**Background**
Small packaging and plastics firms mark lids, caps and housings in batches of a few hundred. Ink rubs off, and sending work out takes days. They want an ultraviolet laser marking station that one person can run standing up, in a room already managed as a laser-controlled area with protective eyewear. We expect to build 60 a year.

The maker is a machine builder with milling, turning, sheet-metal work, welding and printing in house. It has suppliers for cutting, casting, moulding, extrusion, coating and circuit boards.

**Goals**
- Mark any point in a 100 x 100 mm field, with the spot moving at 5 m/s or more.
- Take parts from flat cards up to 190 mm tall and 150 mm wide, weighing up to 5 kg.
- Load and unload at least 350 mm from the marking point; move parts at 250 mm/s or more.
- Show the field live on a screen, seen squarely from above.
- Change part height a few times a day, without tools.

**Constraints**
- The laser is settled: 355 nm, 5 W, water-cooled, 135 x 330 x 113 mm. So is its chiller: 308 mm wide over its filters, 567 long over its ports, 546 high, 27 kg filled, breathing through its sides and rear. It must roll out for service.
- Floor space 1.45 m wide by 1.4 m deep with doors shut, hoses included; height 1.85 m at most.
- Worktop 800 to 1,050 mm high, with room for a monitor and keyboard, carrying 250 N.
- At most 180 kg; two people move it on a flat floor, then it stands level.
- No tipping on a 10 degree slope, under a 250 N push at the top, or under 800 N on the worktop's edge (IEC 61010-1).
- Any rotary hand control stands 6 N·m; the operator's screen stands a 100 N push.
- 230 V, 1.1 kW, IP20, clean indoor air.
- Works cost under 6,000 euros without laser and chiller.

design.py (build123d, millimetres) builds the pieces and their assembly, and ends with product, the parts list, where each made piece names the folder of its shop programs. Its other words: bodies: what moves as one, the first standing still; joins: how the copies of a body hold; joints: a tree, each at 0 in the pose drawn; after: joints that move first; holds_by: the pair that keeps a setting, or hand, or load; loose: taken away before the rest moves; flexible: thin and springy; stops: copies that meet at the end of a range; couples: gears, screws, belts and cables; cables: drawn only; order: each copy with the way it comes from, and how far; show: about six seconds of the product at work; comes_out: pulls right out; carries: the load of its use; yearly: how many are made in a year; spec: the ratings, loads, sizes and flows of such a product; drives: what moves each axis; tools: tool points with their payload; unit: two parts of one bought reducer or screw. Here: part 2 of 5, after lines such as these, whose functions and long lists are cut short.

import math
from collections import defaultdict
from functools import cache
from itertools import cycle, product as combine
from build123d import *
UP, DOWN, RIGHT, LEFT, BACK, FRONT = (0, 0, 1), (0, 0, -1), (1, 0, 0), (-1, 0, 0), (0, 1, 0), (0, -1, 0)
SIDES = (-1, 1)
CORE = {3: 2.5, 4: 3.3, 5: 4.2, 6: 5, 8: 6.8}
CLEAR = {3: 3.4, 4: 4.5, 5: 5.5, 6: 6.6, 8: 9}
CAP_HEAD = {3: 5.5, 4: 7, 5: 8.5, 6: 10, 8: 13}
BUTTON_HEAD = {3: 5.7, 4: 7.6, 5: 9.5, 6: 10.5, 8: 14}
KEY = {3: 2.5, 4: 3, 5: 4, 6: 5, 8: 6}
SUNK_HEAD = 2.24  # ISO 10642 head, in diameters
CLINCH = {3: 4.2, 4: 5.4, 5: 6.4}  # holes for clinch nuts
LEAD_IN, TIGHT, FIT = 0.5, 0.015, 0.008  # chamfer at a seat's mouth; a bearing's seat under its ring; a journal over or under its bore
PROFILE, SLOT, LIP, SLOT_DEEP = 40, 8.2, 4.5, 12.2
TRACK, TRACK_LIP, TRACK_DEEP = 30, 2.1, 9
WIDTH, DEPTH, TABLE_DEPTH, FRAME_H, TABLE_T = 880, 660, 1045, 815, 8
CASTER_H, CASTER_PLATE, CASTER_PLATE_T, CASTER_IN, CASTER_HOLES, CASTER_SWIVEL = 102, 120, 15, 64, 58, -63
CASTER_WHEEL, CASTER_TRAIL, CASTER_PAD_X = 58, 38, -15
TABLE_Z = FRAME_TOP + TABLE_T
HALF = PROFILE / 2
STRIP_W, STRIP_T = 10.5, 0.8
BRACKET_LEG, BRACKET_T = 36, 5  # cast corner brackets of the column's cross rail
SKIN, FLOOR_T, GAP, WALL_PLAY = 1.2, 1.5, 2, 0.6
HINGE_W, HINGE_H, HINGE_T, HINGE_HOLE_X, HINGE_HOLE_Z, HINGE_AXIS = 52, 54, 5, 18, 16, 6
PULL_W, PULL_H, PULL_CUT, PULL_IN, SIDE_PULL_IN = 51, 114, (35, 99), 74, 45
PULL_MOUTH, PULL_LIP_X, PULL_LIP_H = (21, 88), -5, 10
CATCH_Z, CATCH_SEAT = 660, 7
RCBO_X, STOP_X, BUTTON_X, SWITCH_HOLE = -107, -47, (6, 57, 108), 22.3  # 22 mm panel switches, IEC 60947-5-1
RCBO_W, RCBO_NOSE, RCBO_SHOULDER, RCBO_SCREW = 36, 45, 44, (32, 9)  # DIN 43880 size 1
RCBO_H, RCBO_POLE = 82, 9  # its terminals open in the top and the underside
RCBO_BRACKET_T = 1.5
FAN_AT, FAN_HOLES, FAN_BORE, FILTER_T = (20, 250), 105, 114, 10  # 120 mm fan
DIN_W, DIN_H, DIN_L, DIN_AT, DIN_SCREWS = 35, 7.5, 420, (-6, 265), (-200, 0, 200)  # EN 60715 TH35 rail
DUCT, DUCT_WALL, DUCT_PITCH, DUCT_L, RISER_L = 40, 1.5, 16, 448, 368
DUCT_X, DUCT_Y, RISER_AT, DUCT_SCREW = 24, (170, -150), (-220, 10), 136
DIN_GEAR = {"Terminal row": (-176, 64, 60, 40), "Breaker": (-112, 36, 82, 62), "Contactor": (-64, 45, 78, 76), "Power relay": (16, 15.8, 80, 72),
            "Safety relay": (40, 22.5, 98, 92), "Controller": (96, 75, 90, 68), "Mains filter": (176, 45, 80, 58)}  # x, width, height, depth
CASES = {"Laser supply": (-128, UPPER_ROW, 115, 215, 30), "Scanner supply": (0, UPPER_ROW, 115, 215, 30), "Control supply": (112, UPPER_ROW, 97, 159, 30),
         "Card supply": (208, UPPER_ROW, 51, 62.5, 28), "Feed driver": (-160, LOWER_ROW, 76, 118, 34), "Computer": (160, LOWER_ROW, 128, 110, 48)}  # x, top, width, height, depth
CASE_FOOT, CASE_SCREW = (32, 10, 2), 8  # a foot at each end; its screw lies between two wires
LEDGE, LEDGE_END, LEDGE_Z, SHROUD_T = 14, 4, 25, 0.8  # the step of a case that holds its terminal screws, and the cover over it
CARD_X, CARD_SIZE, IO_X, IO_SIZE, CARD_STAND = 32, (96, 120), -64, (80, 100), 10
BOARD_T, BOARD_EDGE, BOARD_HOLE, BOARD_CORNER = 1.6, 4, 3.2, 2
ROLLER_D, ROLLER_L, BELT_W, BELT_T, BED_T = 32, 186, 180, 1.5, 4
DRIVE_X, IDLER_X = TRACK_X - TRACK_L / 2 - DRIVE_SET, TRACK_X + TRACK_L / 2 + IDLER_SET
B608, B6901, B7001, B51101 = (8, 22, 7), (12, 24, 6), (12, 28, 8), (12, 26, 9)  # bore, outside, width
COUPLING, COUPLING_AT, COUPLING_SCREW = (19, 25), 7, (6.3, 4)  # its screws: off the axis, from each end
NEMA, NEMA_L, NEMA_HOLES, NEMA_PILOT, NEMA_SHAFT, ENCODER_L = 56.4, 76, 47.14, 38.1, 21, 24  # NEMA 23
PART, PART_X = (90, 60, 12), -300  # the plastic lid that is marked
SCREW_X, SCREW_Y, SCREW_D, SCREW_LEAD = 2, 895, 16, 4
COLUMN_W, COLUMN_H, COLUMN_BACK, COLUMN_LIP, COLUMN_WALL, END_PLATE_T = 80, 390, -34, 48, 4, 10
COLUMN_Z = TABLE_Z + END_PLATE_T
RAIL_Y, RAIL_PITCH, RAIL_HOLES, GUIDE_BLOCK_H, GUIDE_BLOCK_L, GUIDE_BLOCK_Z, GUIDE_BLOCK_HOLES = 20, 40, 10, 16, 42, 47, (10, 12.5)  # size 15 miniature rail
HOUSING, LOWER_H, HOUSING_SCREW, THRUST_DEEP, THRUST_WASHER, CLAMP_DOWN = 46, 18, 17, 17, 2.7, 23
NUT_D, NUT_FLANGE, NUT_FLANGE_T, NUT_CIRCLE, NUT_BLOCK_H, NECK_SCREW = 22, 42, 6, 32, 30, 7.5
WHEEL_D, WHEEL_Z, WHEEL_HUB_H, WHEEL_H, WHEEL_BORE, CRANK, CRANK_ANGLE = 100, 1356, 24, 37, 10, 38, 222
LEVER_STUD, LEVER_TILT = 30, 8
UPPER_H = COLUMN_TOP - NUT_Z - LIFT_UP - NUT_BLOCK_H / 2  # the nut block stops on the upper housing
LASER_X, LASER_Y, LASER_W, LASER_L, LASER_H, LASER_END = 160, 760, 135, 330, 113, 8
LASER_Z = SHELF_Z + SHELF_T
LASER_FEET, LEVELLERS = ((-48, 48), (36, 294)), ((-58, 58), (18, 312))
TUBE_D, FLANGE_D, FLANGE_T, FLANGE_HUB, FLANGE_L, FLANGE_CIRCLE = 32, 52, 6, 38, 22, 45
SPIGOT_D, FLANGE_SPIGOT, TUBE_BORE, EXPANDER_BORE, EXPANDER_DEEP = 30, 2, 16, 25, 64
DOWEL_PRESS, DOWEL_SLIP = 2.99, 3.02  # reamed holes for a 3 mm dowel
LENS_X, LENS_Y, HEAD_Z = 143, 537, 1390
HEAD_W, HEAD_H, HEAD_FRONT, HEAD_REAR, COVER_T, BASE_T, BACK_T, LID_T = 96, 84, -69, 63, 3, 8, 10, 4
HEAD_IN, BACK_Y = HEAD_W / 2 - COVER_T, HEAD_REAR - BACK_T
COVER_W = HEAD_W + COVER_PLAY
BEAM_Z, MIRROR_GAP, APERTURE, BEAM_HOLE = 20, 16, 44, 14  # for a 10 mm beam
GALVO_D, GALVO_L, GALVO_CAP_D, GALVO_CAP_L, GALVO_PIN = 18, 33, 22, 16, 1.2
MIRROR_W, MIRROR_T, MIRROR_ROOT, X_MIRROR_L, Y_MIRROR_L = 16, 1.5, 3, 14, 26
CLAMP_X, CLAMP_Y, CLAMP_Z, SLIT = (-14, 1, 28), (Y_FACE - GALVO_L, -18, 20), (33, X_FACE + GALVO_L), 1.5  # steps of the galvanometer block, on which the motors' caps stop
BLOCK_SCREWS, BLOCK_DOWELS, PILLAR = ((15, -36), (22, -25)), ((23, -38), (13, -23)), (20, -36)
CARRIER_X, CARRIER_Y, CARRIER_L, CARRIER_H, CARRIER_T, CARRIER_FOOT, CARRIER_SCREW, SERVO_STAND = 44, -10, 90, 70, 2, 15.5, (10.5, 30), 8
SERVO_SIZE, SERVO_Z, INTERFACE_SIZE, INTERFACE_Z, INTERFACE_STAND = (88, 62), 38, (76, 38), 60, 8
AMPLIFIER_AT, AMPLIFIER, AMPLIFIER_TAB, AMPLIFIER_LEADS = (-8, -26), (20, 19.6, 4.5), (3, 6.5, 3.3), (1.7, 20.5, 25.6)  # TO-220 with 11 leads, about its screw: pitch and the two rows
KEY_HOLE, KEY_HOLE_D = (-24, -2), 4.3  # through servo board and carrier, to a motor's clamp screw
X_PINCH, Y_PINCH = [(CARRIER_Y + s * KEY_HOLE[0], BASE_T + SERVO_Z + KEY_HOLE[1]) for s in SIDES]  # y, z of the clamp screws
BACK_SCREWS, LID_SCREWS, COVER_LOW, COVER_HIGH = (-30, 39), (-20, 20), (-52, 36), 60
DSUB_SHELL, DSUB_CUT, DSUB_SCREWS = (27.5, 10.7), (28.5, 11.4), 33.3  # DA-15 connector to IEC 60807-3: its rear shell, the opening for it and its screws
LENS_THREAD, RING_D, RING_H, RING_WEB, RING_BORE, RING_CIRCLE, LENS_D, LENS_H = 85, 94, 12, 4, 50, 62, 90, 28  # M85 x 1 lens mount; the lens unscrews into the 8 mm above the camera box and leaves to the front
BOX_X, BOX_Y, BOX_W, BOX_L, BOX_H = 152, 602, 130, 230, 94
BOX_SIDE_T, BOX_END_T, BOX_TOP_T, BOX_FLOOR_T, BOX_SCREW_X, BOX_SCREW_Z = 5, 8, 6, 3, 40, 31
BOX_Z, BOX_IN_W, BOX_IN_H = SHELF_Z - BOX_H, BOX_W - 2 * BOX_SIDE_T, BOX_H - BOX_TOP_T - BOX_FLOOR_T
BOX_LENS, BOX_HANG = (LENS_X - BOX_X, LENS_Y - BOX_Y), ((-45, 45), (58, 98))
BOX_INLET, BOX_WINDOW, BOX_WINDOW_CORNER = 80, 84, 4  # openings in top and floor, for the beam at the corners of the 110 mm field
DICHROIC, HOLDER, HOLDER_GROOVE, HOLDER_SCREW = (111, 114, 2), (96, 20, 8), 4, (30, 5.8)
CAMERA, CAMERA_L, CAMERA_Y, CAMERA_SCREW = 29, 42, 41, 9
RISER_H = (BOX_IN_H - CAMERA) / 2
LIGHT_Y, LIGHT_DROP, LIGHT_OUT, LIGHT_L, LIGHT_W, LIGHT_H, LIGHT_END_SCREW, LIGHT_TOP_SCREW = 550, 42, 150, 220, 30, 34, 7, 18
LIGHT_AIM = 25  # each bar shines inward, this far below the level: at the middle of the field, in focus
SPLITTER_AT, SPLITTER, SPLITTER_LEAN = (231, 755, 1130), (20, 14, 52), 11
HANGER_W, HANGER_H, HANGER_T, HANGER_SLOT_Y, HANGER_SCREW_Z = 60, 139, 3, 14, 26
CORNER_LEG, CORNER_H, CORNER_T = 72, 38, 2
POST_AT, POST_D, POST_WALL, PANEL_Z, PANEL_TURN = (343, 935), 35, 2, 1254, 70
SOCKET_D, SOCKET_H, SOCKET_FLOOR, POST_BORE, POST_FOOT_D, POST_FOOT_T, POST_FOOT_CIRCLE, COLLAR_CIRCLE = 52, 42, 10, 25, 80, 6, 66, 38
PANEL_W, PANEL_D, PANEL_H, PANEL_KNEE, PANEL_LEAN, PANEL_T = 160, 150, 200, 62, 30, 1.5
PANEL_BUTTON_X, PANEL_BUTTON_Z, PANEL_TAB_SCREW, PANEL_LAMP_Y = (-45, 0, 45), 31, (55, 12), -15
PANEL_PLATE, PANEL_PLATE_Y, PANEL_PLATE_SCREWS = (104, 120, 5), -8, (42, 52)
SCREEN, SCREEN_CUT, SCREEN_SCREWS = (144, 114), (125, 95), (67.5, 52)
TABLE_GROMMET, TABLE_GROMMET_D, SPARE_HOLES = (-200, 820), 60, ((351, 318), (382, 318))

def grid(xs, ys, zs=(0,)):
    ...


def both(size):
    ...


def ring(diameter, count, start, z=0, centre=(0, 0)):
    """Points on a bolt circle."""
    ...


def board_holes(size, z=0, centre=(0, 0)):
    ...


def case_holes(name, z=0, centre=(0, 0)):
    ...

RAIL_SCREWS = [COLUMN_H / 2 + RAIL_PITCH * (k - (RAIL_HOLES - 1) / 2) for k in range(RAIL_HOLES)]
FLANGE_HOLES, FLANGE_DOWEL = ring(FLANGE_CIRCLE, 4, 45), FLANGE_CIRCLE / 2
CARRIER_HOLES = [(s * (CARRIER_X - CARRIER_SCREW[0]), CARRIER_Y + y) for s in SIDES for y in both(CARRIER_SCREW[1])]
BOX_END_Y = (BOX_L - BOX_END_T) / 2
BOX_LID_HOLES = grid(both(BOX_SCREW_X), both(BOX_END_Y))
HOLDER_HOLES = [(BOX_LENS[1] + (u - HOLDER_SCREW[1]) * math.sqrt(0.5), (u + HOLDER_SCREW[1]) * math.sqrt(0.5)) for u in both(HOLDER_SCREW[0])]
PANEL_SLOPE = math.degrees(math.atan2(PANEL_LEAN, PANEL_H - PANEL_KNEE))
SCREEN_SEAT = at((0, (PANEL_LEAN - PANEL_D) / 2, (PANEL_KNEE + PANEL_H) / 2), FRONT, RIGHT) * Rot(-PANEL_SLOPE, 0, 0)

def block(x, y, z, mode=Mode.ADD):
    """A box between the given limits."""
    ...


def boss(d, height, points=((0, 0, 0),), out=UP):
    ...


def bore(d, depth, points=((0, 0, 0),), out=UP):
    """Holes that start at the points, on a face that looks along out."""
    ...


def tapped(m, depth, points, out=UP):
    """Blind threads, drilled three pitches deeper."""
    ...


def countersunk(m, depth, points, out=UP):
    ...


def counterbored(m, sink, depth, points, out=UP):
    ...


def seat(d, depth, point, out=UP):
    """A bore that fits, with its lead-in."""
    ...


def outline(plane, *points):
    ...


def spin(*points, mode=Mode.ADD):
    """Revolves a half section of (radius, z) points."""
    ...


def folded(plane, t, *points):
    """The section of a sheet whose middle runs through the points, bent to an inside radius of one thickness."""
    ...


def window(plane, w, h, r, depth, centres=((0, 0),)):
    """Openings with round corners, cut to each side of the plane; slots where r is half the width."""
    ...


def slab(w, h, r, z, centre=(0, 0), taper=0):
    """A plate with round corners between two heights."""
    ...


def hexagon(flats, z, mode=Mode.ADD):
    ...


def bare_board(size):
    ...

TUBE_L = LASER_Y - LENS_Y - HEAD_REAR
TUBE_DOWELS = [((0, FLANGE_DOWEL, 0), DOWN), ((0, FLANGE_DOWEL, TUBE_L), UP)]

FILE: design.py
def make_beam_tube():
    """One piece from the laser's face, z = 0, to the head's. At each end a spigot centres it, a dowel clocks it and four screws hold it; it also leads the head's heat to the cooled laser."""
    spigot, wide, narrow = SPIGOT_D / 2 - 0.02, EXPANDER_BORE / 2, TUBE_BORE / 2
    end = [(spigot - LEAD_IN, -FLANGE_SPIGOT), (spigot, LEAD_IN - FLANGE_SPIGOT), (spigot, 0), (FLANGE_D / 2, 0), (FLANGE_D / 2, FLANGE_T), (FLANGE_HUB / 2, FLANGE_T), (FLANGE_HUB / 2, FLANGE_L), (TUBE_D / 2, FLANGE_L)]
    with BuildPart() as tube:
        spin((wide, -FLANGE_SPIGOT), *end, *[(r, TUBE_L - z) for r, z in end[::-1]], (narrow, TUBE_L + FLANGE_SPIGOT), (narrow, EXPANDER_DEEP + 0.6 * (wide - narrow)), (wide, EXPANDER_DEEP))
        for dowel_at, out in TUBE_DOWELS:
            bore(CLEAR[3], FLANGE_T, [(x, y, dowel_at[2]) for x, y, _ in FLANGE_HOLES], out)
            bore(DOWEL_PRESS, FLANGE_T, [dowel_at], out)
    return tube.part


def head_plate(rear, z):
    """A plate that fills the cover, from its front to rear."""
    with BuildSketch(Plane.XY.offset(z[0])) as plan:
        with Locations((0, HEAD_FRONT + COVER_T)):
            Rectangle(2 * HEAD_IN, rear - HEAD_FRONT - COVER_T, align=(Align.CENTER, Align.MIN))
        fillet(plan.vertices().group_by(Axis.Y)[0], COVER_T + 1)
    extrude(plan.sketch, amount=z[1] - z[0])


def make_head_base():
    with BuildPart() as base:
        head_plate(BACK_Y, (0, BASE_T))
        bore(APERTURE, BASE_T, out=DOWN)
        bore(3, BASE_T, ring(RING_CIRCLE, 4, 0), DOWN)
        bore(DOWEL_SLIP, BASE_T, [(*p, 0) for p in BLOCK_DOWELS], DOWN)
        countersunk(4, BASE_T, [(*p, 0) for p in BLOCK_SCREWS], DOWN)
        countersunk(3, BASE_T, [(*p, 0) for p in CARRIER_HOLES], DOWN)
        tapped(3, 8, grid(BACK_SCREWS, [BACK_Y], [BASE_T / 2]), BACK)
        for side in SIDES:
            tapped(3, 7, grid([side * HEAD_IN], COVER_LOW, [BASE_T / 2]), (side, 0, 0))
    return base.part


def make_head_back():
    """x as the head's, y up, z toward the mirrors."""
    top = HEAD_H - LID_T
    with BuildPart() as back:
        block(both(HEAD_IN), (0, top), (0, BACK_T))
        bore(BEAM_HOLE, BACK_T, [(MIRROR_GAP, BEAM_Z, 0)], DOWN)
        seat(SPIGOT_D + 0.02, FLANGE_SPIGOT + 0.5, (MIRROR_GAP, BEAM_Z, 0), DOWN)
        bore(DOWEL_SLIP, BACK_T, [(MIRROR_GAP, BEAM_Z + FLANGE_DOWEL, 0)], DOWN)
        bore(3, BACK_T, ring(FLANGE_CIRCLE, 4, 45, centre=(MIRROR_GAP, BEAM_Z)) + board_holes(INTERFACE_SIZE, centre=(0, INTERFACE_Z)), DOWN)
        window(Plane.XY, *DSUB_CUT, 3.5, BACK_T, [(0, INTERFACE_Z)])
        bore(3, BACK_T, grid(both(DSUB_SCREWS / 2), [INTERFACE_Z]), DOWN)
        countersunk(3, BACK_T, grid(BACK_SCREWS, [BASE_T / 2]), DOWN)
        tapped(3, 8, grid(LID_SCREWS, [top], [BACK_T / 2]), BACK)
        for side in SIDES:
            tapped(3, 7, [(side * HEAD_IN, COVER_HIGH, BACK_T / 2)], (side, 0, 0))
    return back.part


def make_head_lid():
    with BuildPart() as lid:
        head_plate(HEAD_REAR, (-LID_T, 0))
        countersunk(3, LID_T, grid(LID_SCREWS, [HEAD_REAR - BACK_T / 2]) + [(*PILLAR, 0)])
    return lid.part


COVER_HOLES = [(y, BASE_T / 2) for y in COVER_LOW] + [(HEAD_REAR - BACK_T / 2, COVER_HIGH)]


def make_head_cover():
    x, y = (COVER_W - COVER_T) / 2, HEAD_FRONT + COVER_T / 2
    with BuildPart() as cover:
        extrude(folded(Plane.XY, COVER_T, (-x, HEAD_REAR), (-x, y), (x, y), (x, HEAD_REAR)), amount=HEAD_H, dir=UP)
        for side in SIDES:
            countersunk(3, COVER_T, [(side * COVER_W / 2, *p) for p in COVER_HOLES], (side, 0, 0))
    return cover.part


def make_galvo_block():
    """Two slit clamps at right angles; each slit also takes its motor's locating pin."""
    (jaw, arm, right), (front, leg, rear), (under, top) = CLAMP_X, CLAMP_Y, CLAMP_Z
    with BuildPart() as clamp:
        block((jaw, right), (front, leg), (BASE_T, top))
        block((arm, right), (leg, rear), (under, top))
        seat(GALVO_D + 0.02, top - under, (MIRROR_GAP, 0, top))
        seat(GALVO_D + 0.02, leg - front, (0, front, BEAM_Z), FRONT)
        block((MIRROR_GAP - SLIT / 2, MIRROR_GAP + SLIT / 2), (0, rear), (under, top), Mode.SUBTRACT)
        block(both(SLIT / 2), (front, leg), (BEAM_Z, top), Mode.SUBTRACT)
        counterbored(3, 3.5, right - MIRROR_GAP, [(right, *X_PINCH)], RIGHT)
        bore(3, MIRROR_GAP - arm, [(MIRROR_GAP, *X_PINCH)], RIGHT)
        bore(CLEAR[3], -jaw, [(jaw, *Y_PINCH)], LEFT)
        tapped(3, 13, [(0, *Y_PINCH)], LEFT)
        tapped(4, 10, [(*p, BASE_T) for p in BLOCK_SCREWS], DOWN)
        bore(DOWEL_PRESS, 7, [(*p, BASE_T) for p in BLOCK_DOWELS], DOWN)
        tapped(3, 8, [(*PILLAR, top)])
    return clamp.part


def make_board_carrier():
    """Holds a servo board, and leads the heat of the amplifier that is screwed to it into the base."""
    t = CARRIER_T
    with BuildPart() as carrier:
        extrude(folded(Plane.XZ, t, (t / 2, CARRIER_H + 2), (t / 2, t / 2), (CARRIER_FOOT, t / 2)), amount=CARRIER_L / 2 + 2, both=True)
        bore(CLINCH[3], t, grid([CARRIER_SCREW[0]], both(CARRIER_SCREW[1]), [t]))
        bore(4.2, t, [(t, y, z) for y, z, _ in board_holes(SERVO_SIZE, centre=(0, SERVO_Z))], RIGHT)  # for M3 clinch standoffs
        bore(3, t, [(t, AMPLIFIER_AT[0], SERVO_Z + AMPLIFIER_AT[1])], RIGHT)
        bore(KEY_HOLE_D, t, [(t, KEY_HOLE[0], SERVO_Z + KEY_HOLE[1])], RIGHT)
    return carrier.part


def make_lens_ring():
    r, thread, relief = RING_D / 2, LENS_THREAD / 2, -RING_WEB - 2
    with BuildPart() as adapter:
        spin((RING_BORE / 2, 0), (r, 0), (r, LEAD_IN - RING_H), (r - LEAD_IN, -RING_H), (thread, -RING_H), (thread, relief), (thread + 0.3, relief), (thread + 0.3, -RING_WEB), (RING_BORE / 2, -RING_WEB))
        countersunk(3, RING_WEB, ring(RING_CIRCLE, 4, 0, -RING_WEB), DOWN)
    return adapter.part


# ---------------------------------------------------------------- camera box and lights

def make_box_side():
    """x toward the back, y up."""
    with BuildPart() as side:
        block(both(BOX_L / 2), both(BOX_IN_H / 2), (-BOX_SIDE_T, 0))
        bore(CLEAR[3], BOX_SIDE_T, grid(both(BOX_END_Y), both(BOX_SCREW_Z)))
        bore(4, BOX_SIDE_T, grid([LIGHT_Y - BOX_Y + y for y in both(HANGER_SLOT_Y)], [HANGER_SCREW_Z - BOX_FLOOR_T - BOX_IN_H / 2]))
        bore(3, BOX_SIDE_T, [(*p, 0) for p in HOLDER_HOLES])
    return side.part


def box_end():
    block(both(BOX_IN_W / 2), both(BOX_END_T / 2), both(BOX_IN_H / 2))
    for side in SIDES:
        tapped(3, 9, grid([side * BOX_IN_W / 2], [0], both(BOX_SCREW_Z)), (side, 0, 0))
        tapped(3, 9, grid(both(BOX_SCREW_X), [0], [side * BOX_IN_H / 2]), (0, 0, side))


def make_box_front():
    with BuildPart() as front:
        box_end()
    return front.part


def make_box_rear():
    with BuildPart() as rear:
        box_end()
        bore(16, BOX_END_T, [(BOX_LENS[0], BOX_END_T / 2, 0)], BACK)  # camera cable
    return rear.part


def make_box_top():
    with BuildPart() as top:
        block(both(BOX_W / 2), both(BOX_L / 2), (-BOX_TOP_T, 0))
        bore(BOX_INLET, BOX_TOP_T, [(*BOX_LENS, 0)])
        countersunk(3, BOX_TOP_T, BOX_LID_HOLES)
        bore(5, BOX_TOP_T, grid(*BOX_HANG))
    return top.part


CAMERA_HOLES = grid([BOX_LENS[0]], (CAMERA_Y - CAMERA_SCREW, CAMERA_Y + CAMERA_SCREW))


def make_box_floor():
    with BuildPart() as floor:
        block(both(BOX_W / 2), both(BOX_L / 2), (0, BOX_FLOOR_T))
        window(Plane.XY, BOX_WINDOW, BOX_WINDOW, BOX_WINDOW_CORNER, BOX_FLOOR_T, [BOX_LENS])
        bore(CLEAR[3], BOX_FLOOR_T, BOX_LID_HOLES + CAMERA_HOLES, DOWN)
    return floor.part


def make_mirror_holder():
    length, width, t = HOLDER
    with BuildPart() as holder:
        block(both(length / 2), both(width / 2), (0, t))
        block(both(length / 2), both(DICHROIC[2] / 2 + 0.1), (t - HOLDER_GROOVE, t), Mode.SUBTRACT)
        countersunk(3, t, grid(both(HOLDER_SCREW[0]), [HOLDER_SCREW[1]], [t]))
    return holder.part


def make_camera_riser():
    with BuildPart() as riser:
        block(both(10), both(15), (0, RISER_H))
        bore(CLEAR[3], RISER_H, grid([0], both(CAMERA_SCREW)), DOWN)
    return riser.part


def make_light_hanger():
    t, reach, foot = HANGER_T, LIGHT_OUT - BOX_W / 2, HANGER_T / 2 - LIGHT_DROP
    with BuildPart() as hanger:
        extrude(folded(Plane.XZ, t, (t / 2, HANGER_H), (t / 2, 0), (t / 2 - foot, foot), (reach + LIGHT_W / 2, foot)), amount=HANGER_W / 2, both=True)
        fillet(hanger.edges().filter_by(Axis.X).group_by(Axis.Z)[-1], 5)
        window(Plane.YZ, CLEAR[4], HANGER_H - 23, CLEAR[4] / 2, t, [(y, HANGER_H / 2 + 4) for y in both(HANGER_SLOT_Y)])
        bore(CLEAR[4], t, grid([reach], both(LIGHT_TOP_SCREW), [t - LIGHT_DROP]))
    return hanger.part


def make_light_corner():
    t = CORNER_T
    with BuildPart() as corner:
        extrude(folded(Plane.XY, t, (t / 2, CORNER_LEG), (t / 2, t / 2), (CORNER_LEG, t / 2)), amount=CORNER_H / 2, both=True)
        for plane in (Plane.XZ, Plane.YZ):
            window(plane, CORNER_LEG - 17, CLEAR[3], CLEAR[3] / 2, t, [(CORNER_LEG / 2 + 3, z) for z in both(LIGHT_END_SCREW)])
    return corner.part


# ---------------------------------------------------------------- operator panel

def post_socket(floor):
    seat(POST_D + 0.1, SOCKET_H - floor, (0, 0, SOCKET_H))
    bore(POST_BORE, SOCKET_H, out=DOWN)
    for out in (RIGHT, BACK):
        bore(5, SOCKET_D / 2, [Vector(out) * SOCKET_D / 2 + Vector(0, 0, SOCKET_H - 10)], out)


def make_post_foot():
    with BuildPart() as foot:
        boss(POST_FOOT_D, POST_FOOT_T)
        boss(SOCKET_D, SOCKET_H)
        post_socket(POST_FOOT_T)
        bore(CLEAR[6], POST_FOOT_T, ring(POST_FOOT_CIRCLE, 3, 90), DOWN)
    return foot.part


def make_post_collar():
    with BuildPart() as collar:
        boss(SOCKET_D, SOCKET_H)
        post_socket(SOCKET_FLOOR)
        tapped(4, 6.5, ring(COLLAR_CIRCLE, 3, 90), DOWN)
    return collar.part


POST_L = PANEL_Z - SOCKET_FLOOR - TABLE_Z - POST_FOOT_T


def make_panel_post():
    with BuildPart() as post:
        boss(POST_D, POST_L)
        bore(POST_D - 2 * POST_WALL, POST_L, out=DOWN)
    return post.part


PANEL_TAB_HOLES = grid(both(PANEL_TAB_SCREW[0]), [PANEL_D / 2 - PANEL_TAB_SCREW[1]])

PANEL_PLATE_HOLES = grid(both(PANEL_PLATE_SCREWS[0]), [PANEL_PLATE_Y + y for y in both(PANEL_PLATE_SCREWS[1])])
COLLAR_HOLES = ring(COLLAR_CIRCLE, 3, -90)


def make_panel_plate():
    """Leads a push on the screen from the thin floor's corners into the collar."""
    w, length, t = PANEL_PLATE
    with BuildPart() as plate:
        slab(w, length, 5, (0, t), (0, PANEL_PLATE_Y))
        bore(POST_BORE - 1, t, out=DOWN)
        bore(CLEAR[4], t, COLLAR_HOLES, DOWN)
        bore(4, t, PANEL_PLATE_HOLES, DOWN)
    return plate.part


def make_panel_face():
    """Floor, button strip, sloping front and roof in one sheet."""
    t, rear, front = PANEL_T, PANEL_D / 2, -PANEL_D / 2
    inset = t / 2 * math.tan(math.radians(45 - PANEL_SLOPE / 2))
    knee = PANEL_KNEE - t / 2 * math.tan(math.radians(PANEL_SLOPE / 2))
    with BuildPart() as face:
        extrude(folded(Plane.YZ, t, (rear, t / 2), (front + t / 2, t / 2), (front + t / 2, knee), (front + PANEL_LEAN + inset, PANEL_H - t / 2), (rear, PANEL_H - t / 2)),
                amount=PANEL_W / 2 - t - 0.5, both=True)
        window(Plane(SCREEN_SEAT), *SCREEN_CUT, 1, 2 * t)
        bore(CLEAR[3], 2 * t, [(SCREEN_SEAT * Pos(*p)).position for p in grid(*map(both, SCREEN_SCREWS))], Plane(SCREEN_SEAT).z_dir)
        bore(SWITCH_HOLE, t, grid(PANEL_BUTTON_X, [front], [PANEL_BUTTON_Z]), FRONT)
        bore(SWITCH_HOLE, t, [(0, PANEL_LAMP_Y, PANEL_H)])
        bore(POST_BORE + 3, t, out=DOWN)  # its edge lies back between collar and plate, clear of the cable
        bore(CLEAR[4], t, COLLAR_HOLES + PANEL_PLATE_HOLES, DOWN)
        bore(CLEAR[3], PANEL_H, PANEL_TAB_HOLES, DOWN)
    return face.part


def make_panel_case():
    """Back and sides, with two tabs for the screws of the face."""
    t, rear, front, x = PANEL_T, PANEL_D / 2 - PANEL_T / 2, -PANEL_D / 2, (PANEL_W - PANEL_T) / 2
    low, high, root = 3.5 * t, PANEL_H - 3.5 * t, PANEL_D / 2 - 2 * t
    with BuildPart() as case:
        extrude(folded(Plane.XY, t, (-x, front), (-x, rear), (x, rear), (x, front)), amount=PANEL_H, dir=UP)
        extrude(outline(Plane.YZ, (front, 0), (root - low, 0), (root, low), (PANEL_D, low), (PANEL_D, high), (root, high), (root - low, PANEL_H),
                        (front + PANEL_LEAN, PANEL_H), (front, PANEL_KNEE)), amount=PANEL_W, both=True, mode=Mode.INTERSECT)
        tab = PANEL_D / 2 - PANEL_TAB_SCREW[1] - 7
        extrude(folded(Plane.YZ, t, (tab, 1.5 * t), (rear, 1.5 * t), (rear, PANEL_H - 1.5 * t), (tab, PANEL_H - 1.5 * t)), amount=PANEL_W / 2 - 2.5 * t, both=True)
        bore(CLINCH[3], PANEL_H, PANEL_TAB_HOLES, DOWN)
    return case.part


# ---------------------------------------------------------------- standard parts

@cache
def cap_screw(m, length):
    r, tip = CAP_HEAD[m] / 2, min(0.12 * m, 0.6)
    with BuildPart() as screw:
        spin((0, -length), (m / 2 - tip, -length), (m / 2, tip - length), (m / 2, 0), (r, 0), (r, 0.9 * m), (r - 0.1 * m, m), (0, m))
        hexagon(KEY[m], (0.45 * m, m), Mode.SUBTRACT)
    return screw.part


@cache
def button_screw(m, length):
    r, tip, top = BUTTON_HEAD[m] / 2, min(0.12 * m, 0.6), 0.55 * m
    with BuildPart() as screw:
        spin((0, -length), (m / 2 - tip, -length), (m / 2, tip - length), (m / 2, 0), (r, 0), (r, 0.15 * top), (0.8 * r, 0.62 * top), (0.44 * r, top), (0, top))
        hexagon(0.6 * m, (0.4 * top, top), Mode.SUBTRACT)
    return screw.part


@cache
def sunk_screw(m, length):
    r, tip = SUNK_HEAD * m / 2, 0.1 * m
    with BuildPart() as screw:
        spin((0, -length), (m / 2 - tip, -length), (m / 2, tip - length), (m / 2, m / 2 - r), (r, 0), (0, 0))
        hexagon(0.62 * m, (-0.42 * m, 0), Mode.SUBTRACT)
    return screw.part


@cache
def set_screw(m, length):
    with BuildPart() as screw:
        spin((0, -length), (0.39 * m, -length), (m / 2, 0.11 * m - length), (m / 2, 0), (0, 0))
        hexagon(m / 2, (-0.39 * length, 0), Mode.SUBTRACT)
    return screw.part


@cache
def nut(m, flats, height):
    with BuildPart() as part:
        hexagon(flats, (0, height))
        bore(m, height, out=DOWN)
    return part.part


@cache
def sleeve(inside, outside, height):
    with BuildPart() as part:
        boss(outside, height)
        bore(inside, height, out=DOWN)
    return part.part


@cache
def dowel(d, length):
    with BuildPart() as pin:
        boss(d, length)
        chamfer(pin.edges().filter_by(GeomType.CIRCLE), 0.1 * d)
    return pin.part


@cache
def clinch_nut(m, body, height):
    with BuildPart() as part:
        spin((m / 2, -0.9), (CLINCH[m] / 2, -0.9), (CLINCH[m] / 2, 0), (body / 2, 0), (body / 2, height), (m / 2, height))
    return part.part


@cache
def pillar(length):
    """M3 hexagon standoff with a 6 mm stud."""
    with BuildPart() as part:
        hexagon(5.5, (0, length))
        boss(3, 6, out=DOWN)
        bore(3, 6, [(0, 0, length)])
    return part.part


@cache
def hammer_nut(m, size=PROFILE, sprung=False):
    """Drawn turned and tight, the slot along x. sprung: two spring plungers press on the slot's floor, so that it stays where it is put in an upright slot."""
    length, thick, bevel, rib, width = *{PROFILE: (19, 5, 2.5, 2.2), TRACK: (16, 4.2, 1.8, 1.6)}[size], 7.8
    half = [(length / 2 - bevel, -thick), (length / 2, bevel - thick), (length / 2, 0)]
    with BuildPart() as part:
        extrude(outline(Plane.YZ, *half, *[(-y, z) for y, z in half[::-1]]), amount=width / 2, both=True)
        with BuildSketch() as plan:
            Rectangle(width, length)
            fillet([v for v in plan.vertices() if v.X * v.Y > 0], 0.45 * width)
        extrude(amount=-thick, mode=Mode.INTERSECT)
        boss(width, rib)
        if sprung:
            boss(3, SLOT_DEEP - LIP - thick, grid([0], both(4.6), [-thick]), DOWN)
        bore(m, thick + rib, [(0, 0, rib)])
    return part.part


@cache
def bearing_ring(size, outer):
    d, outside, width = size
    split = d + 0.32 * (outside - d)
    return sleeve(split + 0.1, outside, width) if outer else sleeve(d, split, width)


@cache
def circlip(groove, t, width, lug):
    with BuildPart() as clip:
        with BuildSketch():
            Circle(groove / 2 + width)
            with Locations((0, -groove / 2 - lug / 2)):
                RectangleRounded(2.2 * lug, lug, 1)
            Circle(groove / 2, mode=Mode.SUBTRACT)
            Rectangle(0.55 * lug, groove, align=(Align.CENTER, Align.MAX), mode=Mode.SUBTRACT)
        extrude(amount=t)
    return clip.part


# ---------------------------------------------------------------- bought fittings of the cabinet

@cache
def slot_strip(length):
    """The cap lies on the profile's face, z = 0, and runs along x; two barbed legs reach behind the lips."""
    leg = SLOT / 2 - 0.05
    half = [(leg - 0.7, 0), (leg - 0.7, -LIP - 1.5), (leg - 0.3, -LIP - 1.5), (leg + 0.35, -LIP), (leg, -LIP), (leg, 0), (STRIP_W / 2, 0), (STRIP_W / 2 - 0.6, STRIP_T)]
    with BuildPart() as strip:
        extrude(outline(Plane.YZ, *half, *[(-y, z) for y, z in half[::-1]]), amount=length, dir=RIGHT)
    return strip.part


def make_end_cap():
    with BuildPart() as cap:
        slab(PROFILE, PROFILE, 2.5, (0, 3))
        boss(CORE[8] + 0.08, 9, out=DOWN)  # its ribs stand 0.3 proud and crush; drawn as fitted
    return cap.part


def make_corner_bracket():
    """The legs lie on x = 0 and y = 0."""
    with BuildPart() as bracket:
        extrude(outline(Plane.XY, (0, 0), (BRACKET_LEG, 0), (BRACKET_LEG, BRACKET_T), (BRACKET_T, BRACKET_LEG), (0, BRACKET_LEG)), amount=14, both=True)
        block((BRACKET_T, BRACKET_LEG), (BRACKET_T, BRACKET_LEG), both(11), Mode.SUBTRACT)
        bore(CLEAR[6], BRACKET_T, [(BRACKET_T, HALF, 0)], RIGHT)
        bore(CLEAR[6], BRACKET_T, [(HALF, BRACKET_T, 0)], BACK)
    return bracket.part


def make_caster_top():
    with BuildPart() as top:
        slab(73, 73, 8, (-6, 0))
        boss(60, 6, [(0, 0, -12)])
        bore(6, 6, grid(both(CASTER_HOLES / 2), both(CASTER_HOLES / 2)))
    return top.part


CASTER_AXLE = (CASTER_TRAIL, 0, CASTER_WHEEL / 2 - CASTER_H)


def make_caster_body():
    """A cup for the levelling pad, and a fork for the wheel toward +x."""
    x, _, z = CASTER_AXLE
    with BuildPart() as body:
        with BuildSketch(Plane.XZ) as cheek:
            Polygon((-12, -12), (-12, -74), (x - 18, -74), (x - 6, z - 13), (x + 14, z - 9), (x + 8, -40), (x - 10, -12), align=None)
            fillet([v for v in cheek.vertices() if v.X > x - 10 and v.Y < -20], 10)
        extrude(amount=20, both=True)
        boss(58, 66, [(CASTER_PAD_X, 0, -78)])
        block((-60, CASTER_PAD_X + 16), both(40), (-58, -26), Mode.SUBTRACT)
        block((CASTER_PAD_X - 28, CASTER_PAD_X - 24), both(6), (-59, -25))
        bore(48, 52, [(CASTER_PAD_X, 0, -26)])
        bore(CASTER_WHEEL + 4, 29, [(x, 14.5, z)], BACK)
        boss(10, 43, [(x, -21.5, z)], BACK)
    return body.part


def make_caster_wheel():
    with BuildPart() as wheel:
        Cylinder(CASTER_WHEEL / 2, 26)
        fillet(wheel.edges().filter_by(GeomType.CIRCLE), 5)
        Hole(5.03)
    return wheel.part


def make_caster_knob():
    with BuildPart() as knob:
        boss(46, 20, [(0, 0, -46)])
        bore(8, 20, ring(49, 10, 0, -26))
    return knob.part


def make_caster_pad():
    with BuildPart() as pad:
        spin((0, -90), (22, -90), (22, -62), (19, -50), (8, -50), (8, -46), (0, -46))
    return pad.part


def hinge_leaf(side, knuckles):
    """The pin lies along y, HINGE_AXIS over the mounting face."""
    with BuildPart() as leaf:
        slab(HINGE_W / 2 - 6.5, HINGE_H, 3, (0, HINGE_T), (side * (HINGE_W / 4 + 3.25), 0))
        for y in knuckles:
            block((0, side * 10), y, (0.5, HINGE_T))
            boss(11, y[1] - y[0], [(0, y[0], HINGE_AXIS)], BACK)
        if side > 0:
            boss(5, HINGE_H, [(0, -HINGE_H / 2, HINGE_AXIS)], BACK)
        else:
            bore(5.06, HINGE_H, [(0, HINGE_H / 2, HINGE_AXIS)], BACK)
        countersunk(5, HINGE_T, grid([side * HINGE_HOLE_X], both(HINGE_HOLE_Z), [HINGE_T]))
    return leaf.part


def make_frame_leaf():
    return hinge_leaf(1, [(-HINGE_H / 2, -13), (13, HINGE_H / 2)])


def make_door_leaf():
    return hinge_leaf(-1, [both(12.97)])


def make_pull_bezel():
    """The fingers hook behind a lip that rises on the side away from the hinges."""
    w, h = PULL_MOUTH
    with BuildPart() as bezel:
        slab(PULL_W, PULL_H, 6, (0, 4), taper=35)
        for z, left, length in ((3.5, 3 - PULL_W / 2, PULL_H - 10), (PULL_LIP_H, PULL_LIP_X - 4, h - 4)):
            with BuildSketch(Plane.XY.offset(z)), Locations((PULL_LIP_X, 0)):
                Rectangle(PULL_LIP_X - left, length, align=(Align.MAX, Align.CENTER))
        loft()
        window(Plane.XY, w, h, 4, 4, [(PULL_LIP_X + w / 2, 0)])
    return bezel.part


def make_pull_cup():
    """Two sprung arms snap behind the door's sheet."""
    w, end = PULL_CUT[0] - 0.2, PULL_CUT[1] / 2 - 0.1
    with BuildPart() as cup:
        slab(w, 93, 3, (-18, 0))
        window(Plane.XY, w - 3, 90, 2, 16.5)
        for s in SIDES:
            extrude(outline(Plane.YZ, *[(s * y, z) for y, z in ((46, -18), (end, -18), (end, -5), (end + 0.7, -SKIN), (end, -SKIN), (end, 0), (end - 1.2, 0), (end - 1.2, -16.5), (46, -16.5))]), amount=5, both=True)
    return cup.part


def make_door_catch():
    """It stands on the post's slot, z = 0; its poles meet the door's sheet at +x."""
    with BuildPart() as catch:
        block((-9, HALF - SKIN), both(22), (0, 20))
        block((4, HALF), both(22), (0, 6), Mode.SUBTRACT)
        counterbored(5, 20 - CATCH_SEAT, 20, [(0, 0, 20)])
    return catch.part


def switch_head(height, cap):
    """A 22 mm panel switch; its bezel seats on z = 0."""
    with BuildPart() as head:
        spin((0, -14), (11, -14), (11, 0), (14.75, 0), (14.75, height - 1.5), (13.5, height), (cap / 2, height), (cap / 2, 2), (0, 2))
    return head.part


@cache
def make_button_bezel():
    return switch_head(11, 22.5)


@cache
def make_button_cap():
    with BuildPart() as cap:
        spin((0, 2), (11.2, 2), (11.2, 11), (10, 12), (0, 12.5))
    return cap.part


def make_stop_head():
    with BuildPart() as head:
        spin((0, 2), (11.2, 2), (11.2, 20), (20, 20), (20, 32), (18, 36), (11, 38.3), (0, 39))
    return head.part

@cache
def make_contact_block():
    """The fixing ring, which bears on z = 0 from behind, with its contacts."""
    with BuildPart() as contacts:
        boss(29, 16, out=DOWN)
        block(both(14), both(19), (-46, -16))
        bore(22, 14)
        bore(5.5, 3, grid(both(7), both(13), [-46]), DOWN)
    return contacts.part


def make_signal_lamp():
    with BuildPart() as lamp:
        spin((0, -14), (11, -14), (11, 0), (18, 0), (18, 24), (15, 30), (0, 31))
    return lamp.part


def rail_clip(width, t):
    """The groove and hooks of a device on a TH35 rail, whose face lies on z = 0."""
    block(both(width / 2), both(DIN_W / 2 + 4), (-t - 2, 0))
    block(both(width), both(DIN_W / 2), (-t, 0), Mode.SUBTRACT)
    block(both(width), both(DIN_W / 2 - 0.6), (-t - 2, 0), Mode.SUBTRACT)


def make_rcbo():
    with BuildPart() as breaker:
        block(both(RCBO_W / 2), both(RCBO_H / 2), (0, RCBO_SHOULDER))
        block(both(RCBO_W / 2), both(RCBO_NOSE / 2), (0, RCBO_SHOULDER + 17))
        rail_clip(RCBO_W, RCBO_BRACKET_T)
        bore(6, 4, grid(both(RCBO_POLE), both(32), [RCBO_SHOULDER]))
        boss(6, 1.5, [(9, 12, RCBO_SHOULDER + 17)])
    return breaker.part


def make_rcbo_toggle():
    with BuildPart() as toggle:
        extrude(outline(Plane.YZ.offset(-9), (-19, 0), (-2, 0), (-8, 5), (-17, 9), (-19, 8)), amount=6.5, both=True)
    return toggle.part


def din_device(name):
    _, w, h, deep = DIN_GEAR[name]
    poles = max(2, int(w // 9))
    with BuildPart() as device:
        block(both(w / 2), both(h / 2), (0, 0.68 * deep))
        block(both(w / 2), both(h / 2 - 18), (0, deep))
        rail_clip(w, 1)
        bore(5, 4, grid([(k + 0.5) * w / poles - w / 2 for k in range(poles)], both(h / 2 - 8), [0.68 * deep]))
    return device.part


def make_din_rail():
    half = [(13.5, 0), (13.5, DIN_H - 1), (DIN_W / 2, DIN_H - 1), (DIN_W / 2, DIN_H), (12.5, DIN_H), (12.5, 1)]
    with BuildPart() as rail:
        extrude(outline(Plane.YZ, *half, *[(-y, z) for y, z in half[::-1]]), amount=DIN_L / 2, both=True)
        bore(CLEAR[4], 1, grid(DIN_SCREWS, [0], [1]))
    return rail.part


@cache
def duct(length, branches=()):
    """branches: where the fingers of one wall are broken out for another duct."""
    with BuildPart() as channel:
        block(both(length / 2), both(DUCT / 2), (0, DUCT))
        block(both(length / 2), both(DUCT / 2 - DUCT_WALL), (DUCT_WALL, DUCT), Mode.SUBTRACT)
        with Locations((0, 0, 8)), GridLocations(DUCT_PITCH, 0, length // DUCT_PITCH, 1):
            Box(10, DUCT, DUCT, align=(Align.CENTER, Align.CENTER, Align.MIN), mode=Mode.SUBTRACT)
        for x in branches:
            block((x - DUCT_PITCH, x + DUCT_PITCH), (-DUCT, 0), (8, DUCT), Mode.SUBTRACT)
        bore(CLEAR[4], DUCT_WALL, grid(both(DUCT_SCREW), [0], [DUCT_WALL]))
    return channel.part


@cache
def duct_lid(length):
    with BuildPart() as lid:
        block(both(length / 2), both(DUCT / 2), (DUCT, DUCT + DUCT_WALL))
        block(both(length / 2), both(DUCT / 2 - DUCT_WALL), (DUCT - 3, DUCT))
        block(both(length / 2), both(DUCT / 2 - 2 * DUCT_WALL), (DUCT - 3, DUCT), Mode.SUBTRACT)
    return lid.part


def cased_unit(name):
    """A vented case on z = 0 with its terminals toward +y."""
    *_, w, h, deep = CASES[name]
    with BuildPart() as case:
        block(both(w / 2), both(h / 2), (0, deep))
        block(both(w / 2 - LEDGE_END), (h / 2 - LEDGE, h / 2), (LEDGE_Z, deep), Mode.SUBTRACT)
        with Locations((0, (h - LEDGE) / 2, LEDGE_Z)), GridLocations(9.5, 0, int(w // 12), 1):
            Cylinder(3, 4)
        with Locations((0, -8, deep)), GridLocations(8, 0, int(w // 10), 1):
            Box(3.5, h - 36, 4, mode=Mode.SUBTRACT)
        block(both(CASE_FOOT[0] / 2), both(h / 2 + CASE_FOOT[1]), (0, CASE_FOOT[2]))
        bore(CLEAR[4], CASE_FOOT[2], case_holes(name), DOWN)
    return case.part


def terminal_cover(name):
    """Shuts the terminal screws of a mains supply against a finger."""
    *_, w, h, deep = CASES[name]
    with BuildPart() as cover:
        block(both(w / 2 - LEDGE_END), (h / 2 - LEDGE, h / 2), (deep - SHROUD_T, deep))
        block(both(w / 2 - LEDGE_END), (h / 2 - SHROUD_T, h / 2), (LEDGE_Z, deep))
    return cover.part


def make_marking_card():
    w, h = CARD_SIZE
    with BuildPart() as card:
        add(bare_board(CARD_SIZE))
        block(both(w / 2 - 10), (h / 2 - 14, h / 2), (BOARD_T, 14))
        block((-w / 2, 12 - w / 2), both(27), (BOARD_T, 14))
        block(both(12), both(12), (BOARD_T, 4))
        block((18, 34), (-40, -20), (BOARD_T, 10))
    return card.part


def make_fan_frame():
    with BuildPart() as frame:
        slab(120, 120, 6, (0, 25))
        bore(115.6, 25, out=DOWN)
        block(both(58.5), both(2), (0, 3.4))
        block(both(2), both(58.5), (0, 3.4))
        boss(42, 4)
        bore(4.3, 25, grid(both(FAN_HOLES / 2), both(FAN_HOLES / 2)), DOWN)
    return frame.part


def impeller(d, hub, height):
    with BuildPart() as rotor:
        boss(hub, height)
        with Locations((0, 0, height / 2)), PolarLocations(d / 4, 7):
            Box(d / 2 - 2, 1.3 * height, 1.5, rotation=(35, 0, 0))
    return rotor.part


def make_fan_filter():
    with BuildPart() as guard:
        slab(125, 125, 6, (0, FILTER_T))
        window(Plane.XY, 92, 5, 1, FILTER_T, [(0, 8 * k) for k in range(-5, 6)])
        bore(CLEAR[4], FILTER_T, grid(both(FAN_HOLES / 2), both(FAN_HOLES / 2)), DOWN)
    return guard.part


def make_entry_gland():
    with BuildPart() as gland:
        spin((12, -10), (16, -10), (16, 16), (14, 20), (12, 20))
        add(nut(30, 36, 5))
        with Locations((0, 0, 7)):
            add(nut(30, 36, 9))
    return gland.part


def make_gland():
    with BuildPart() as gland:
        spin((4.5, -9), (10, -9), (10, 0), (11, 0), (11, 20), (8, 26), (4.5, 26))
        add(nut(18, 24, 6))
        with Locations((0, 0, 9)):
            add(nut(18, 24, 10))
    return gland.part


def make_table_grommet():
    r = TABLE_GROMMET_D / 2 - 0.1
    with BuildPart() as grommet:
        spin((r - 1.2, -14), (r - 0.5, -14), (r + 0.5, -TABLE_T), (r, -TABLE_T), (r, 0), (r + 5, 0), (r + 3, 3), (r - 1.2, 3))
        for plane in (Plane.XZ, Plane.YZ):
            window(plane, 3, 26, 1, r + 1, [(0, -14)])
    return grommet.part


# ---------------------------------------------------------------- bought drives, guides and optics

def make_belt():
    span = IDLER_X - DRIVE_X
    with BuildPart() as belt:
        with BuildSketch(Plane.XZ):
            SlotCenterToCenter(span, ROLLER_D + 2 * BELT_T)
            SlotCenterToCenter(span, ROLLER_D, mode=Mode.SUBTRACT)
        extrude(amount=BELT_W / 2, both=True)
    return belt.part


def make_workpiece():
    with BuildPart() as lid:
        slab(*PART[:2], 8, (0, PART[2]))
        window(Plane.XY, PART[0] - 4, PART[1] - 4, 6, PART[2] - 2)
    return lid.part


def make_stepper_stator():
    """The flange lies on z = 0 and the shaft points to +z."""
    corners = grid(both(NEMA_HOLES / 2), both(NEMA_HOLES / 2))
    with BuildPart() as motor:
        slab(NEMA, NEMA, 4, (-NEMA_L, 0))
        for x, y, _ in corners:
            block((x - math.copysign(5, x), 2 * x), (y - math.copysign(5, y), 2 * y), (-NEMA_L, -5), Mode.SUBTRACT)
        boss(NEMA_PILOT, 1.6)
        boss(48, ENCODER_L, [(0, 0, -NEMA_L)], DOWN)
        bore(5.1, 5, corners)
        bore(8.1, 50, [(0, 0, 1.6)])
    return motor.part


def make_stepper_shaft():
    with BuildPart() as shaft:
        boss(8, NEMA_SHAFT + 45, [(0, 0, -45)])
        block(both(4), (3.5, 4), (6, NEMA_SHAFT), Mode.SUBTRACT)
    return shaft.part


def make_coupling():
    d, length = COUPLING
    with BuildPart() as coupling:
        add(sleeve(8, d, length))
        for z in ((0, 8), (length - 8, length)):
            block((0, d), both(0.4), z, Mode.SUBTRACT)
        bore(4.5, 5, grid([COUPLING_SCREW[0]], [8], (COUPLING_SCREW[1], length - COUPLING_SCREW[1])), BACK)
    return coupling.part


def make_part_sensor():
    with BuildPart() as sensor:
        hexagon(10, (0, 3))
        boss(5, 10)
        boss(6, 16, out=DOWN)
    return sensor.part


def make_lift_rail():
    """It lies on z = 0 and runs along x."""
    half = [(7.5, 0), (7.5, 4.5), (6.3, 5.8), (6.3, 6.8), (7.5, 8), (7.5, 10)]
    with BuildPart() as rail:
        extrude(outline(Plane.YZ, *half, *[(-y, z) for y, z in half[::-1]]), amount=COLUMN_H / 2 - 0.5, both=True)
        holes = [(z - COLUMN_H / 2, 0, 10) for z in RAIL_SCREWS]
        bore(3.5, 10, holes)
        bore(6, 4.5, holes)
    return rail.part


def make_lift_block():
    half = [(7.53, 0), (7.53, 4.55), (6.35, 5.83), (6.35, 6.77), (7.53, 7.95), (7.53, 10.03)]
    with BuildPart() as carriage:
        block(both(13.4), both(16), (4, GUIDE_BLOCK_H))
        block(both(GUIDE_BLOCK_L / 2), both(15.5), (4, GUIDE_BLOCK_H - 0.6))  # end caps with their wipers
        extrude(outline(Plane.YZ, *half, *[(-y, z) for y, z in half[::-1]]), amount=GUIDE_BLOCK_L, both=True, mode=Mode.SUBTRACT)
        bore(3, 4, grid(*map(both, GUIDE_BLOCK_HOLES), [GUIDE_BLOCK_H]))
    return carriage.part


SCREW_L = COLUMN_H - UPPER_H - LOWER_H
SCREW_SEAT = WHEEL_Z - COLUMN_Z - LOWER_H
SCREW_END = SCREW_SEAT + WHEEL_HUB_H - 1
LOCK_THREAD = SCREW_L + UPPER_H - THRUST_DEEP + B51101[2] - 1  # M12 x 1 runs from here out over the handwheel's shoulder


def make_lift_screw():
    """Tr16 x 4 with machined ends; z = 0 is the lower shoulder."""
    r, j, w = SCREW_D / 2, B6901[0] / 2, WHEEL_BORE / 2 - 0.01
    with BuildPart() as screw:
        spin((0, -9), (j - LEAD_IN, -9), (j + FIT / 2, LEAD_IN - 9), (j + FIT / 2, 0), (r - 0.8, 0), (r, 1), (r, SCREW_L - 1), (r - 0.8, SCREW_L), (j, SCREW_L), (j, SCREW_SEAT),
             (w, SCREW_SEAT), (w, SCREW_END - LEAD_IN), (w - LEAD_IN, SCREW_END), (0, SCREW_END))
        window(Plane.YZ.offset(WHEEL_BORE / 2), 3, 16, 1.5, 1.8, [(0, SCREW_SEAT + 11)])
        bore(4, 12, [(0, 0, SCREW_END)])
    return screw.part


def make_lift_nut():
    with BuildPart() as flanged:
        boss(NUT_D, NUT_BLOCK_H - 2)
        boss(NUT_FLANGE, NUT_FLANGE_T, out=DOWN)
        Hole(SCREW_D / 2 + 0.05)
        bore(CLEAR[4], NUT_FLANGE_T, ring(NUT_CIRCLE, 4, 45))
    return flanged.part


def make_wheel_key():
    with BuildPart() as key:
        with BuildSketch(Plane.YZ):
            SlotOverall(16, 3, rotation=90)
        extrude(amount=3)
    return key.part


def make_lock_nut():
    with BuildPart() as locknut:
        add(sleeve(12, 21, 7.6))
        with PolarLocations(10.5, 4):
            Box(3, 3, 16, mode=Mode.SUBTRACT)
    return locknut.part


def make_handwheel():
    r, rim = WHEEL_D / 2, WHEEL_H - 22
    with BuildPart() as wheel:
        spin((WHEEL_BORE / 2, 0), (18, 0), (20, 6), (30, rim), (r - 2, rim), (r, rim + 2), (r, WHEEL_H - 2), (r - 2, WHEEL_H), (28, WHEEL_H), (24, WHEEL_HUB_H), (WHEEL_BORE / 2, WHEEL_HUB_H))
        block((0, WHEEL_BORE / 2 + 1.4), both(1.5), (0, WHEEL_HUB_H), Mode.SUBTRACT)
    return wheel.part


def make_crank_handle():
    with BuildPart() as handle:
        spin((0, 0), (7, 0), (8, 12), (10, 36), (10, 47), (8.5, 50), (0, 50))
    return handle.part


def make_clamp_lever():
    """The seat lies on z = 0, the stud points to -z and the lever to +x."""
    with BuildPart() as lever:
        spin((0, -LEVER_STUD), (3, -LEVER_STUD), (3, 0), (6, 0), (6, 6), (8, 6), (8, 22), (5, 26), (0, 26))
        extrude(outline(Plane.XZ, (0, 13), (63, 33), (63, 39), (0, 23)), amount=5, both=True)
    return lever.part


BEAM_AT = (LENS_X + MIRROR_GAP - LASER_X, HEAD_Z + BEAM_Z - LASER_Z)
LASER_PORTS = {"supply": (-30, 45), "control": (-8, 65), "water in": (25, 25), "water out": (48, 25)}  # x, z on its back


def make_laser_chassis():
    """Water-cooled base and end plates; the origin lies under the middle of the front."""
    x, z = BEAM_AT
    with BuildPart() as chassis:
        block(both(LASER_W / 2), (0, LASER_END), (0, LASER_H))
        block(both(LASER_W / 2), (LASER_L - LASER_END, LASER_L), (0, LASER_H))
        block(both(LASER_W / 2 - 1.5), (0, LASER_L), (0, 14))
        bore(22, LASER_END, [(x, 0, z)], FRONT)
        bore(SPIGOT_D + 0.02, FLANGE_SPIGOT, [(x, 0, z)], FRONT)
        bore(DOWEL_SLIP, 7, [(x, 0, z + FLANGE_DOWEL)], FRONT)
        bore(3, LASER_END, [(x + a, 0, z + b) for a, b, _ in FLANGE_HOLES], FRONT)
        bore(5, 10, grid(*LASER_FEET), DOWN)
        boss(7, 1.5, grid([-52], [0], (78, 96)), FRONT)  # power and emission lamps
        boss(14, 16, [(a, LASER_L, b) for a, b in LASER_PORTS.values()], BACK)
    return chassis.part


def make_laser_cover():
    with BuildPart() as cover:
        block(both(LASER_W / 2), (LASER_END, LASER_L - LASER_END), (0, LASER_H))
        fillet(cover.edges().filter_by(Axis.Y).group_by(Axis.Z)[-1], 3)
        block(both(LASER_W / 2 - 1.5), (0, LASER_L), (0, LASER_H - 1.5), Mode.SUBTRACT)
        boss(5, 1, grid([-LASER_W / 2], (30, 110, 220, 300), [7]), LEFT)
    return cover.part


def make_laser_cavity():
    """Pump diode, slab, Q-switch, doubler and tripler ovens and end mirrors on their bench."""
    x, z = BEAM_AT
    with BuildPart() as cavity:
        block(both(55), (70, 310), (14, 36))
        for y, length, w in ((74, 8, 22), (96, 24, 30), (132, 24, 30), (170, 12, 18), (200, 30, 26), (250, 32, 36), (298, 8, 22)):
            block((x - w / 2, x + w / 2), (y, y + length), (36, z + w / 2))
        block((x + 13, 55), (196, 234), (36, z + 12))
        bore(4, 240, [(x, 70, z)], FRONT)
    return cavity.part


def make_laser_combiner():
    """The plate that lays the red pointer on the beam, with the pointer's diode."""
    x, z = BEAM_AT
    with BuildPart() as combiner:
        block((x - 15, x + 15), (22, 52), (14, z + 15))
        bore(12, 30, [(x, 22, z)], FRONT)
        boss(12, 32, [(x + 15, 37, z)], RIGHT)
    return combiner.part


def make_laser_driver():
    with BuildPart() as driver:
        block(both(55), (60, 300), (96, 97.6))
        boss(6, 60, grid(both(50), (80, 290), [36]))
        block((-40, 0), (90, 150), (97.6, 106))
        boss(12, 11, grid([25], (100, 120, 140, 230), [97.6]))
    return driver.part


def make_expander():
    with BuildPart() as barrel:
        spin((3, -6), (11, -6), (11, 0), (12, 0), (12, 62), (7, 62), (7, 30), (3, 8))
    return barrel.part


def make_galvo_case():
    """Iron sleeve with the sensor's cap and its locating pin; the shaft leaves its face, z = 0, toward +z."""
    r, cap, end = GALVO_D / 2, GALVO_CAP_D / 2, -GALVO_L - GALVO_CAP_L
    with BuildPart() as case:
        spin((1.53, 0), (r - LEAD_IN, 0), (r, -LEAD_IN), (r, -GALVO_L), (cap, -GALVO_L), (cap, end), (0, end), (0, end + 4), (8, end + 4), (8, -GALVO_L - 3),
             (1.53, -GALVO_L - 3), (1.53, 1 - GALVO_L), (6.5, 1 - GALVO_L), (6.5, -4), (1.53, -4))
        boss(GALVO_PIN, 2, ring(r + cap, 1, 45, -GALVO_L))
    return case.part


def make_galvo_coil():
    with BuildPart() as coil:
        add(sleeve(8.6, 13, GALVO_L - 7))
        block(both(7), both(1.5), (3, GALVO_L - 10), Mode.SUBTRACT)
    return coil.part


def make_galvo_rotor():
    """Magnet, stub shafts, the sensor's vane and the mirror's holder."""
    with BuildPart() as rotor:
        spin((0, -GALVO_L - 7), (6, -GALVO_L - 7), (6, -GALVO_L - 6), (1.5, -GALVO_L - 6), (1.5, 1.03 - GALVO_L), (4, 1.03 - GALVO_L), (4, -4.03), (1.5, -4.03), (1.5, 0.5),
             (3, 0.5), (3, MIRROR_ROOT + 1.5), (0, MIRROR_ROOT + 1.5))
        block(both(MIRROR_T / 2), both(4), (MIRROR_ROOT, MIRROR_ROOT + 2), Mode.SUBTRACT)
    return rotor.part


def scan_mirror(length):
    with BuildPart() as glass:
        block(both(MIRROR_T / 2), both(MIRROR_W / 2), (MIRROR_ROOT, MIRROR_ROOT + length))
        chamfer(glass.edges().filter_by(Axis.X), 3.5)
    return glass.part


def make_amplifier():
    """Its insulated back lies on z = 0."""
    (w, h, t), (top, tab, tab_t), (pitch, *rows) = AMPLIFIER, AMPLIFIER_TAB, AMPLIFIER_LEADS
    with BuildPart() as chip:
        block(both(w / 2), (-top, h - top), (0, tab_t))
        block(both(w / 2), (tab - top, h - top), (0, t))
        bore(3.8, tab_t, out=DOWN)
        for k in range(11):
            x, y = (k - 5) * pitch, rows[1 - k % 2]
            block((x - 0.45, x + 0.45), (h - top, y + 0.2), (2.5, 2.9))
            block((x - 0.45, x + 0.45), (y - 0.2, y + 0.2), (2.5, SERVO_STAND - CARRIER_T))
    return chip.part


def make_scanner_socket():
    with BuildPart() as socket:
        slab(39.2, 12.5, 1.5, (0, 1))
        slab(*DSUB_SHELL, 3.5, (-6, 0))
        slab(25, 8, 2.5, (1, 7))
        bore(3.1, 1, grid(both(DSUB_SCREWS / 2), [0], [1]))
    return socket.part


def make_scanner_plug():
    with BuildPart() as plug:
        extrude(outline(Plane.XZ, (-19.5, 7), (19.5, 7), (19.5, 20), (7, 42), (-7, 42), (-19.5, 20)), amount=7.5, both=True)
    return plug.part


def make_lens_barrel():
    r = LENS_D / 2
    with BuildPart() as barrel:
        spin((26, 5.5), (LENS_THREAD / 2, 5.5), (LENS_THREAD / 2, 0), (r + 1, 0), (r + 1, -10), (r, -11), (r, 1 - LENS_H), (r - 1, -LENS_H), (36, -LENS_H), (34, -17), (36, -16), (36, -10), (26, -10))
    return barrel.part


def make_lens_glass():
    with BuildPart() as glass:
        spin((0, 0), (14, 1), (26, 4), (26, -10), (36, -10), (36, -16), (26, -21), (14, -24), (0, -25))
    return glass.part


def make_dichroic():
    with BuildPart() as glass:
        Box(*DICHROIC)
    return glass.part


def make_camera():
    """It stands on z = 0 and looks toward -y through its C-mount lens."""
    with BuildPart() as camera:
        block(both(CAMERA / 2), both(CAMERA_L / 2), (0, CAMERA))
        boss(28, 8, [(0, -CAMERA_L / 2, CAMERA / 2)], FRONT)
        boss(32, 30, [(0, -CAMERA_L / 2 - 8, CAMERA / 2)], FRONT)
        bore(24, 3, [(0, -CAMERA_L / 2 - 38, CAMERA / 2)], FRONT)
        bore(3, 5, grid([0], both(CAMERA_SCREW)), DOWN)
    return camera.part


LIGHT_LEAN = LIGHT_H * math.tan(math.radians(LIGHT_AIM))
LIGHT_FACE = Pos(0, (LIGHT_LEAN - LIGHT_W) / 2) * Rot(90 + LIGHT_AIM, 0, 0)
LIGHT_WINDOW = (LIGHT_L - 20, 26, 1.5)


def make_bar_light():
    """The face toward -y leans over the work and holds the window."""
    side, top = LIGHT_W / 2, LIGHT_H / 2
    with BuildPart() as bar:
        extrude(outline(Plane.YZ, (LIGHT_LEAN - side, -top), (side, -top), (side, top), (-side, top)), amount=LIGHT_L / 2, both=True)
        chamfer(bar.edges().filter_by(Axis.X), 1.5)
        add(make_light_window().moved(LIGHT_FACE), mode=Mode.SUBTRACT)
        bore(4, 7, grid(both(LIGHT_TOP_SCREW), [0], [top]))
        for s in SIDES:
            bore(3, 7, grid([s * LIGHT_L / 2], [0], both(LIGHT_END_SCREW)), (s, 0, 0))
    return bar.part


def make_light_window():
    return pane(*LIGHT_WINDOW[:2], (-LIGHT_WINDOW[2], 0))


def make_light_splitter():
    """Moulded on the lights' cable, which it parts into four leads; it hangs from z = 0."""
    with BuildPart() as splitter:
        slab(*SPLITTER[:2], 4, (-SPLITTER[2], 0))
        chamfer(splitter.faces().sort_by(Axis.Z)[0].edges(), 2)
    return splitter.part
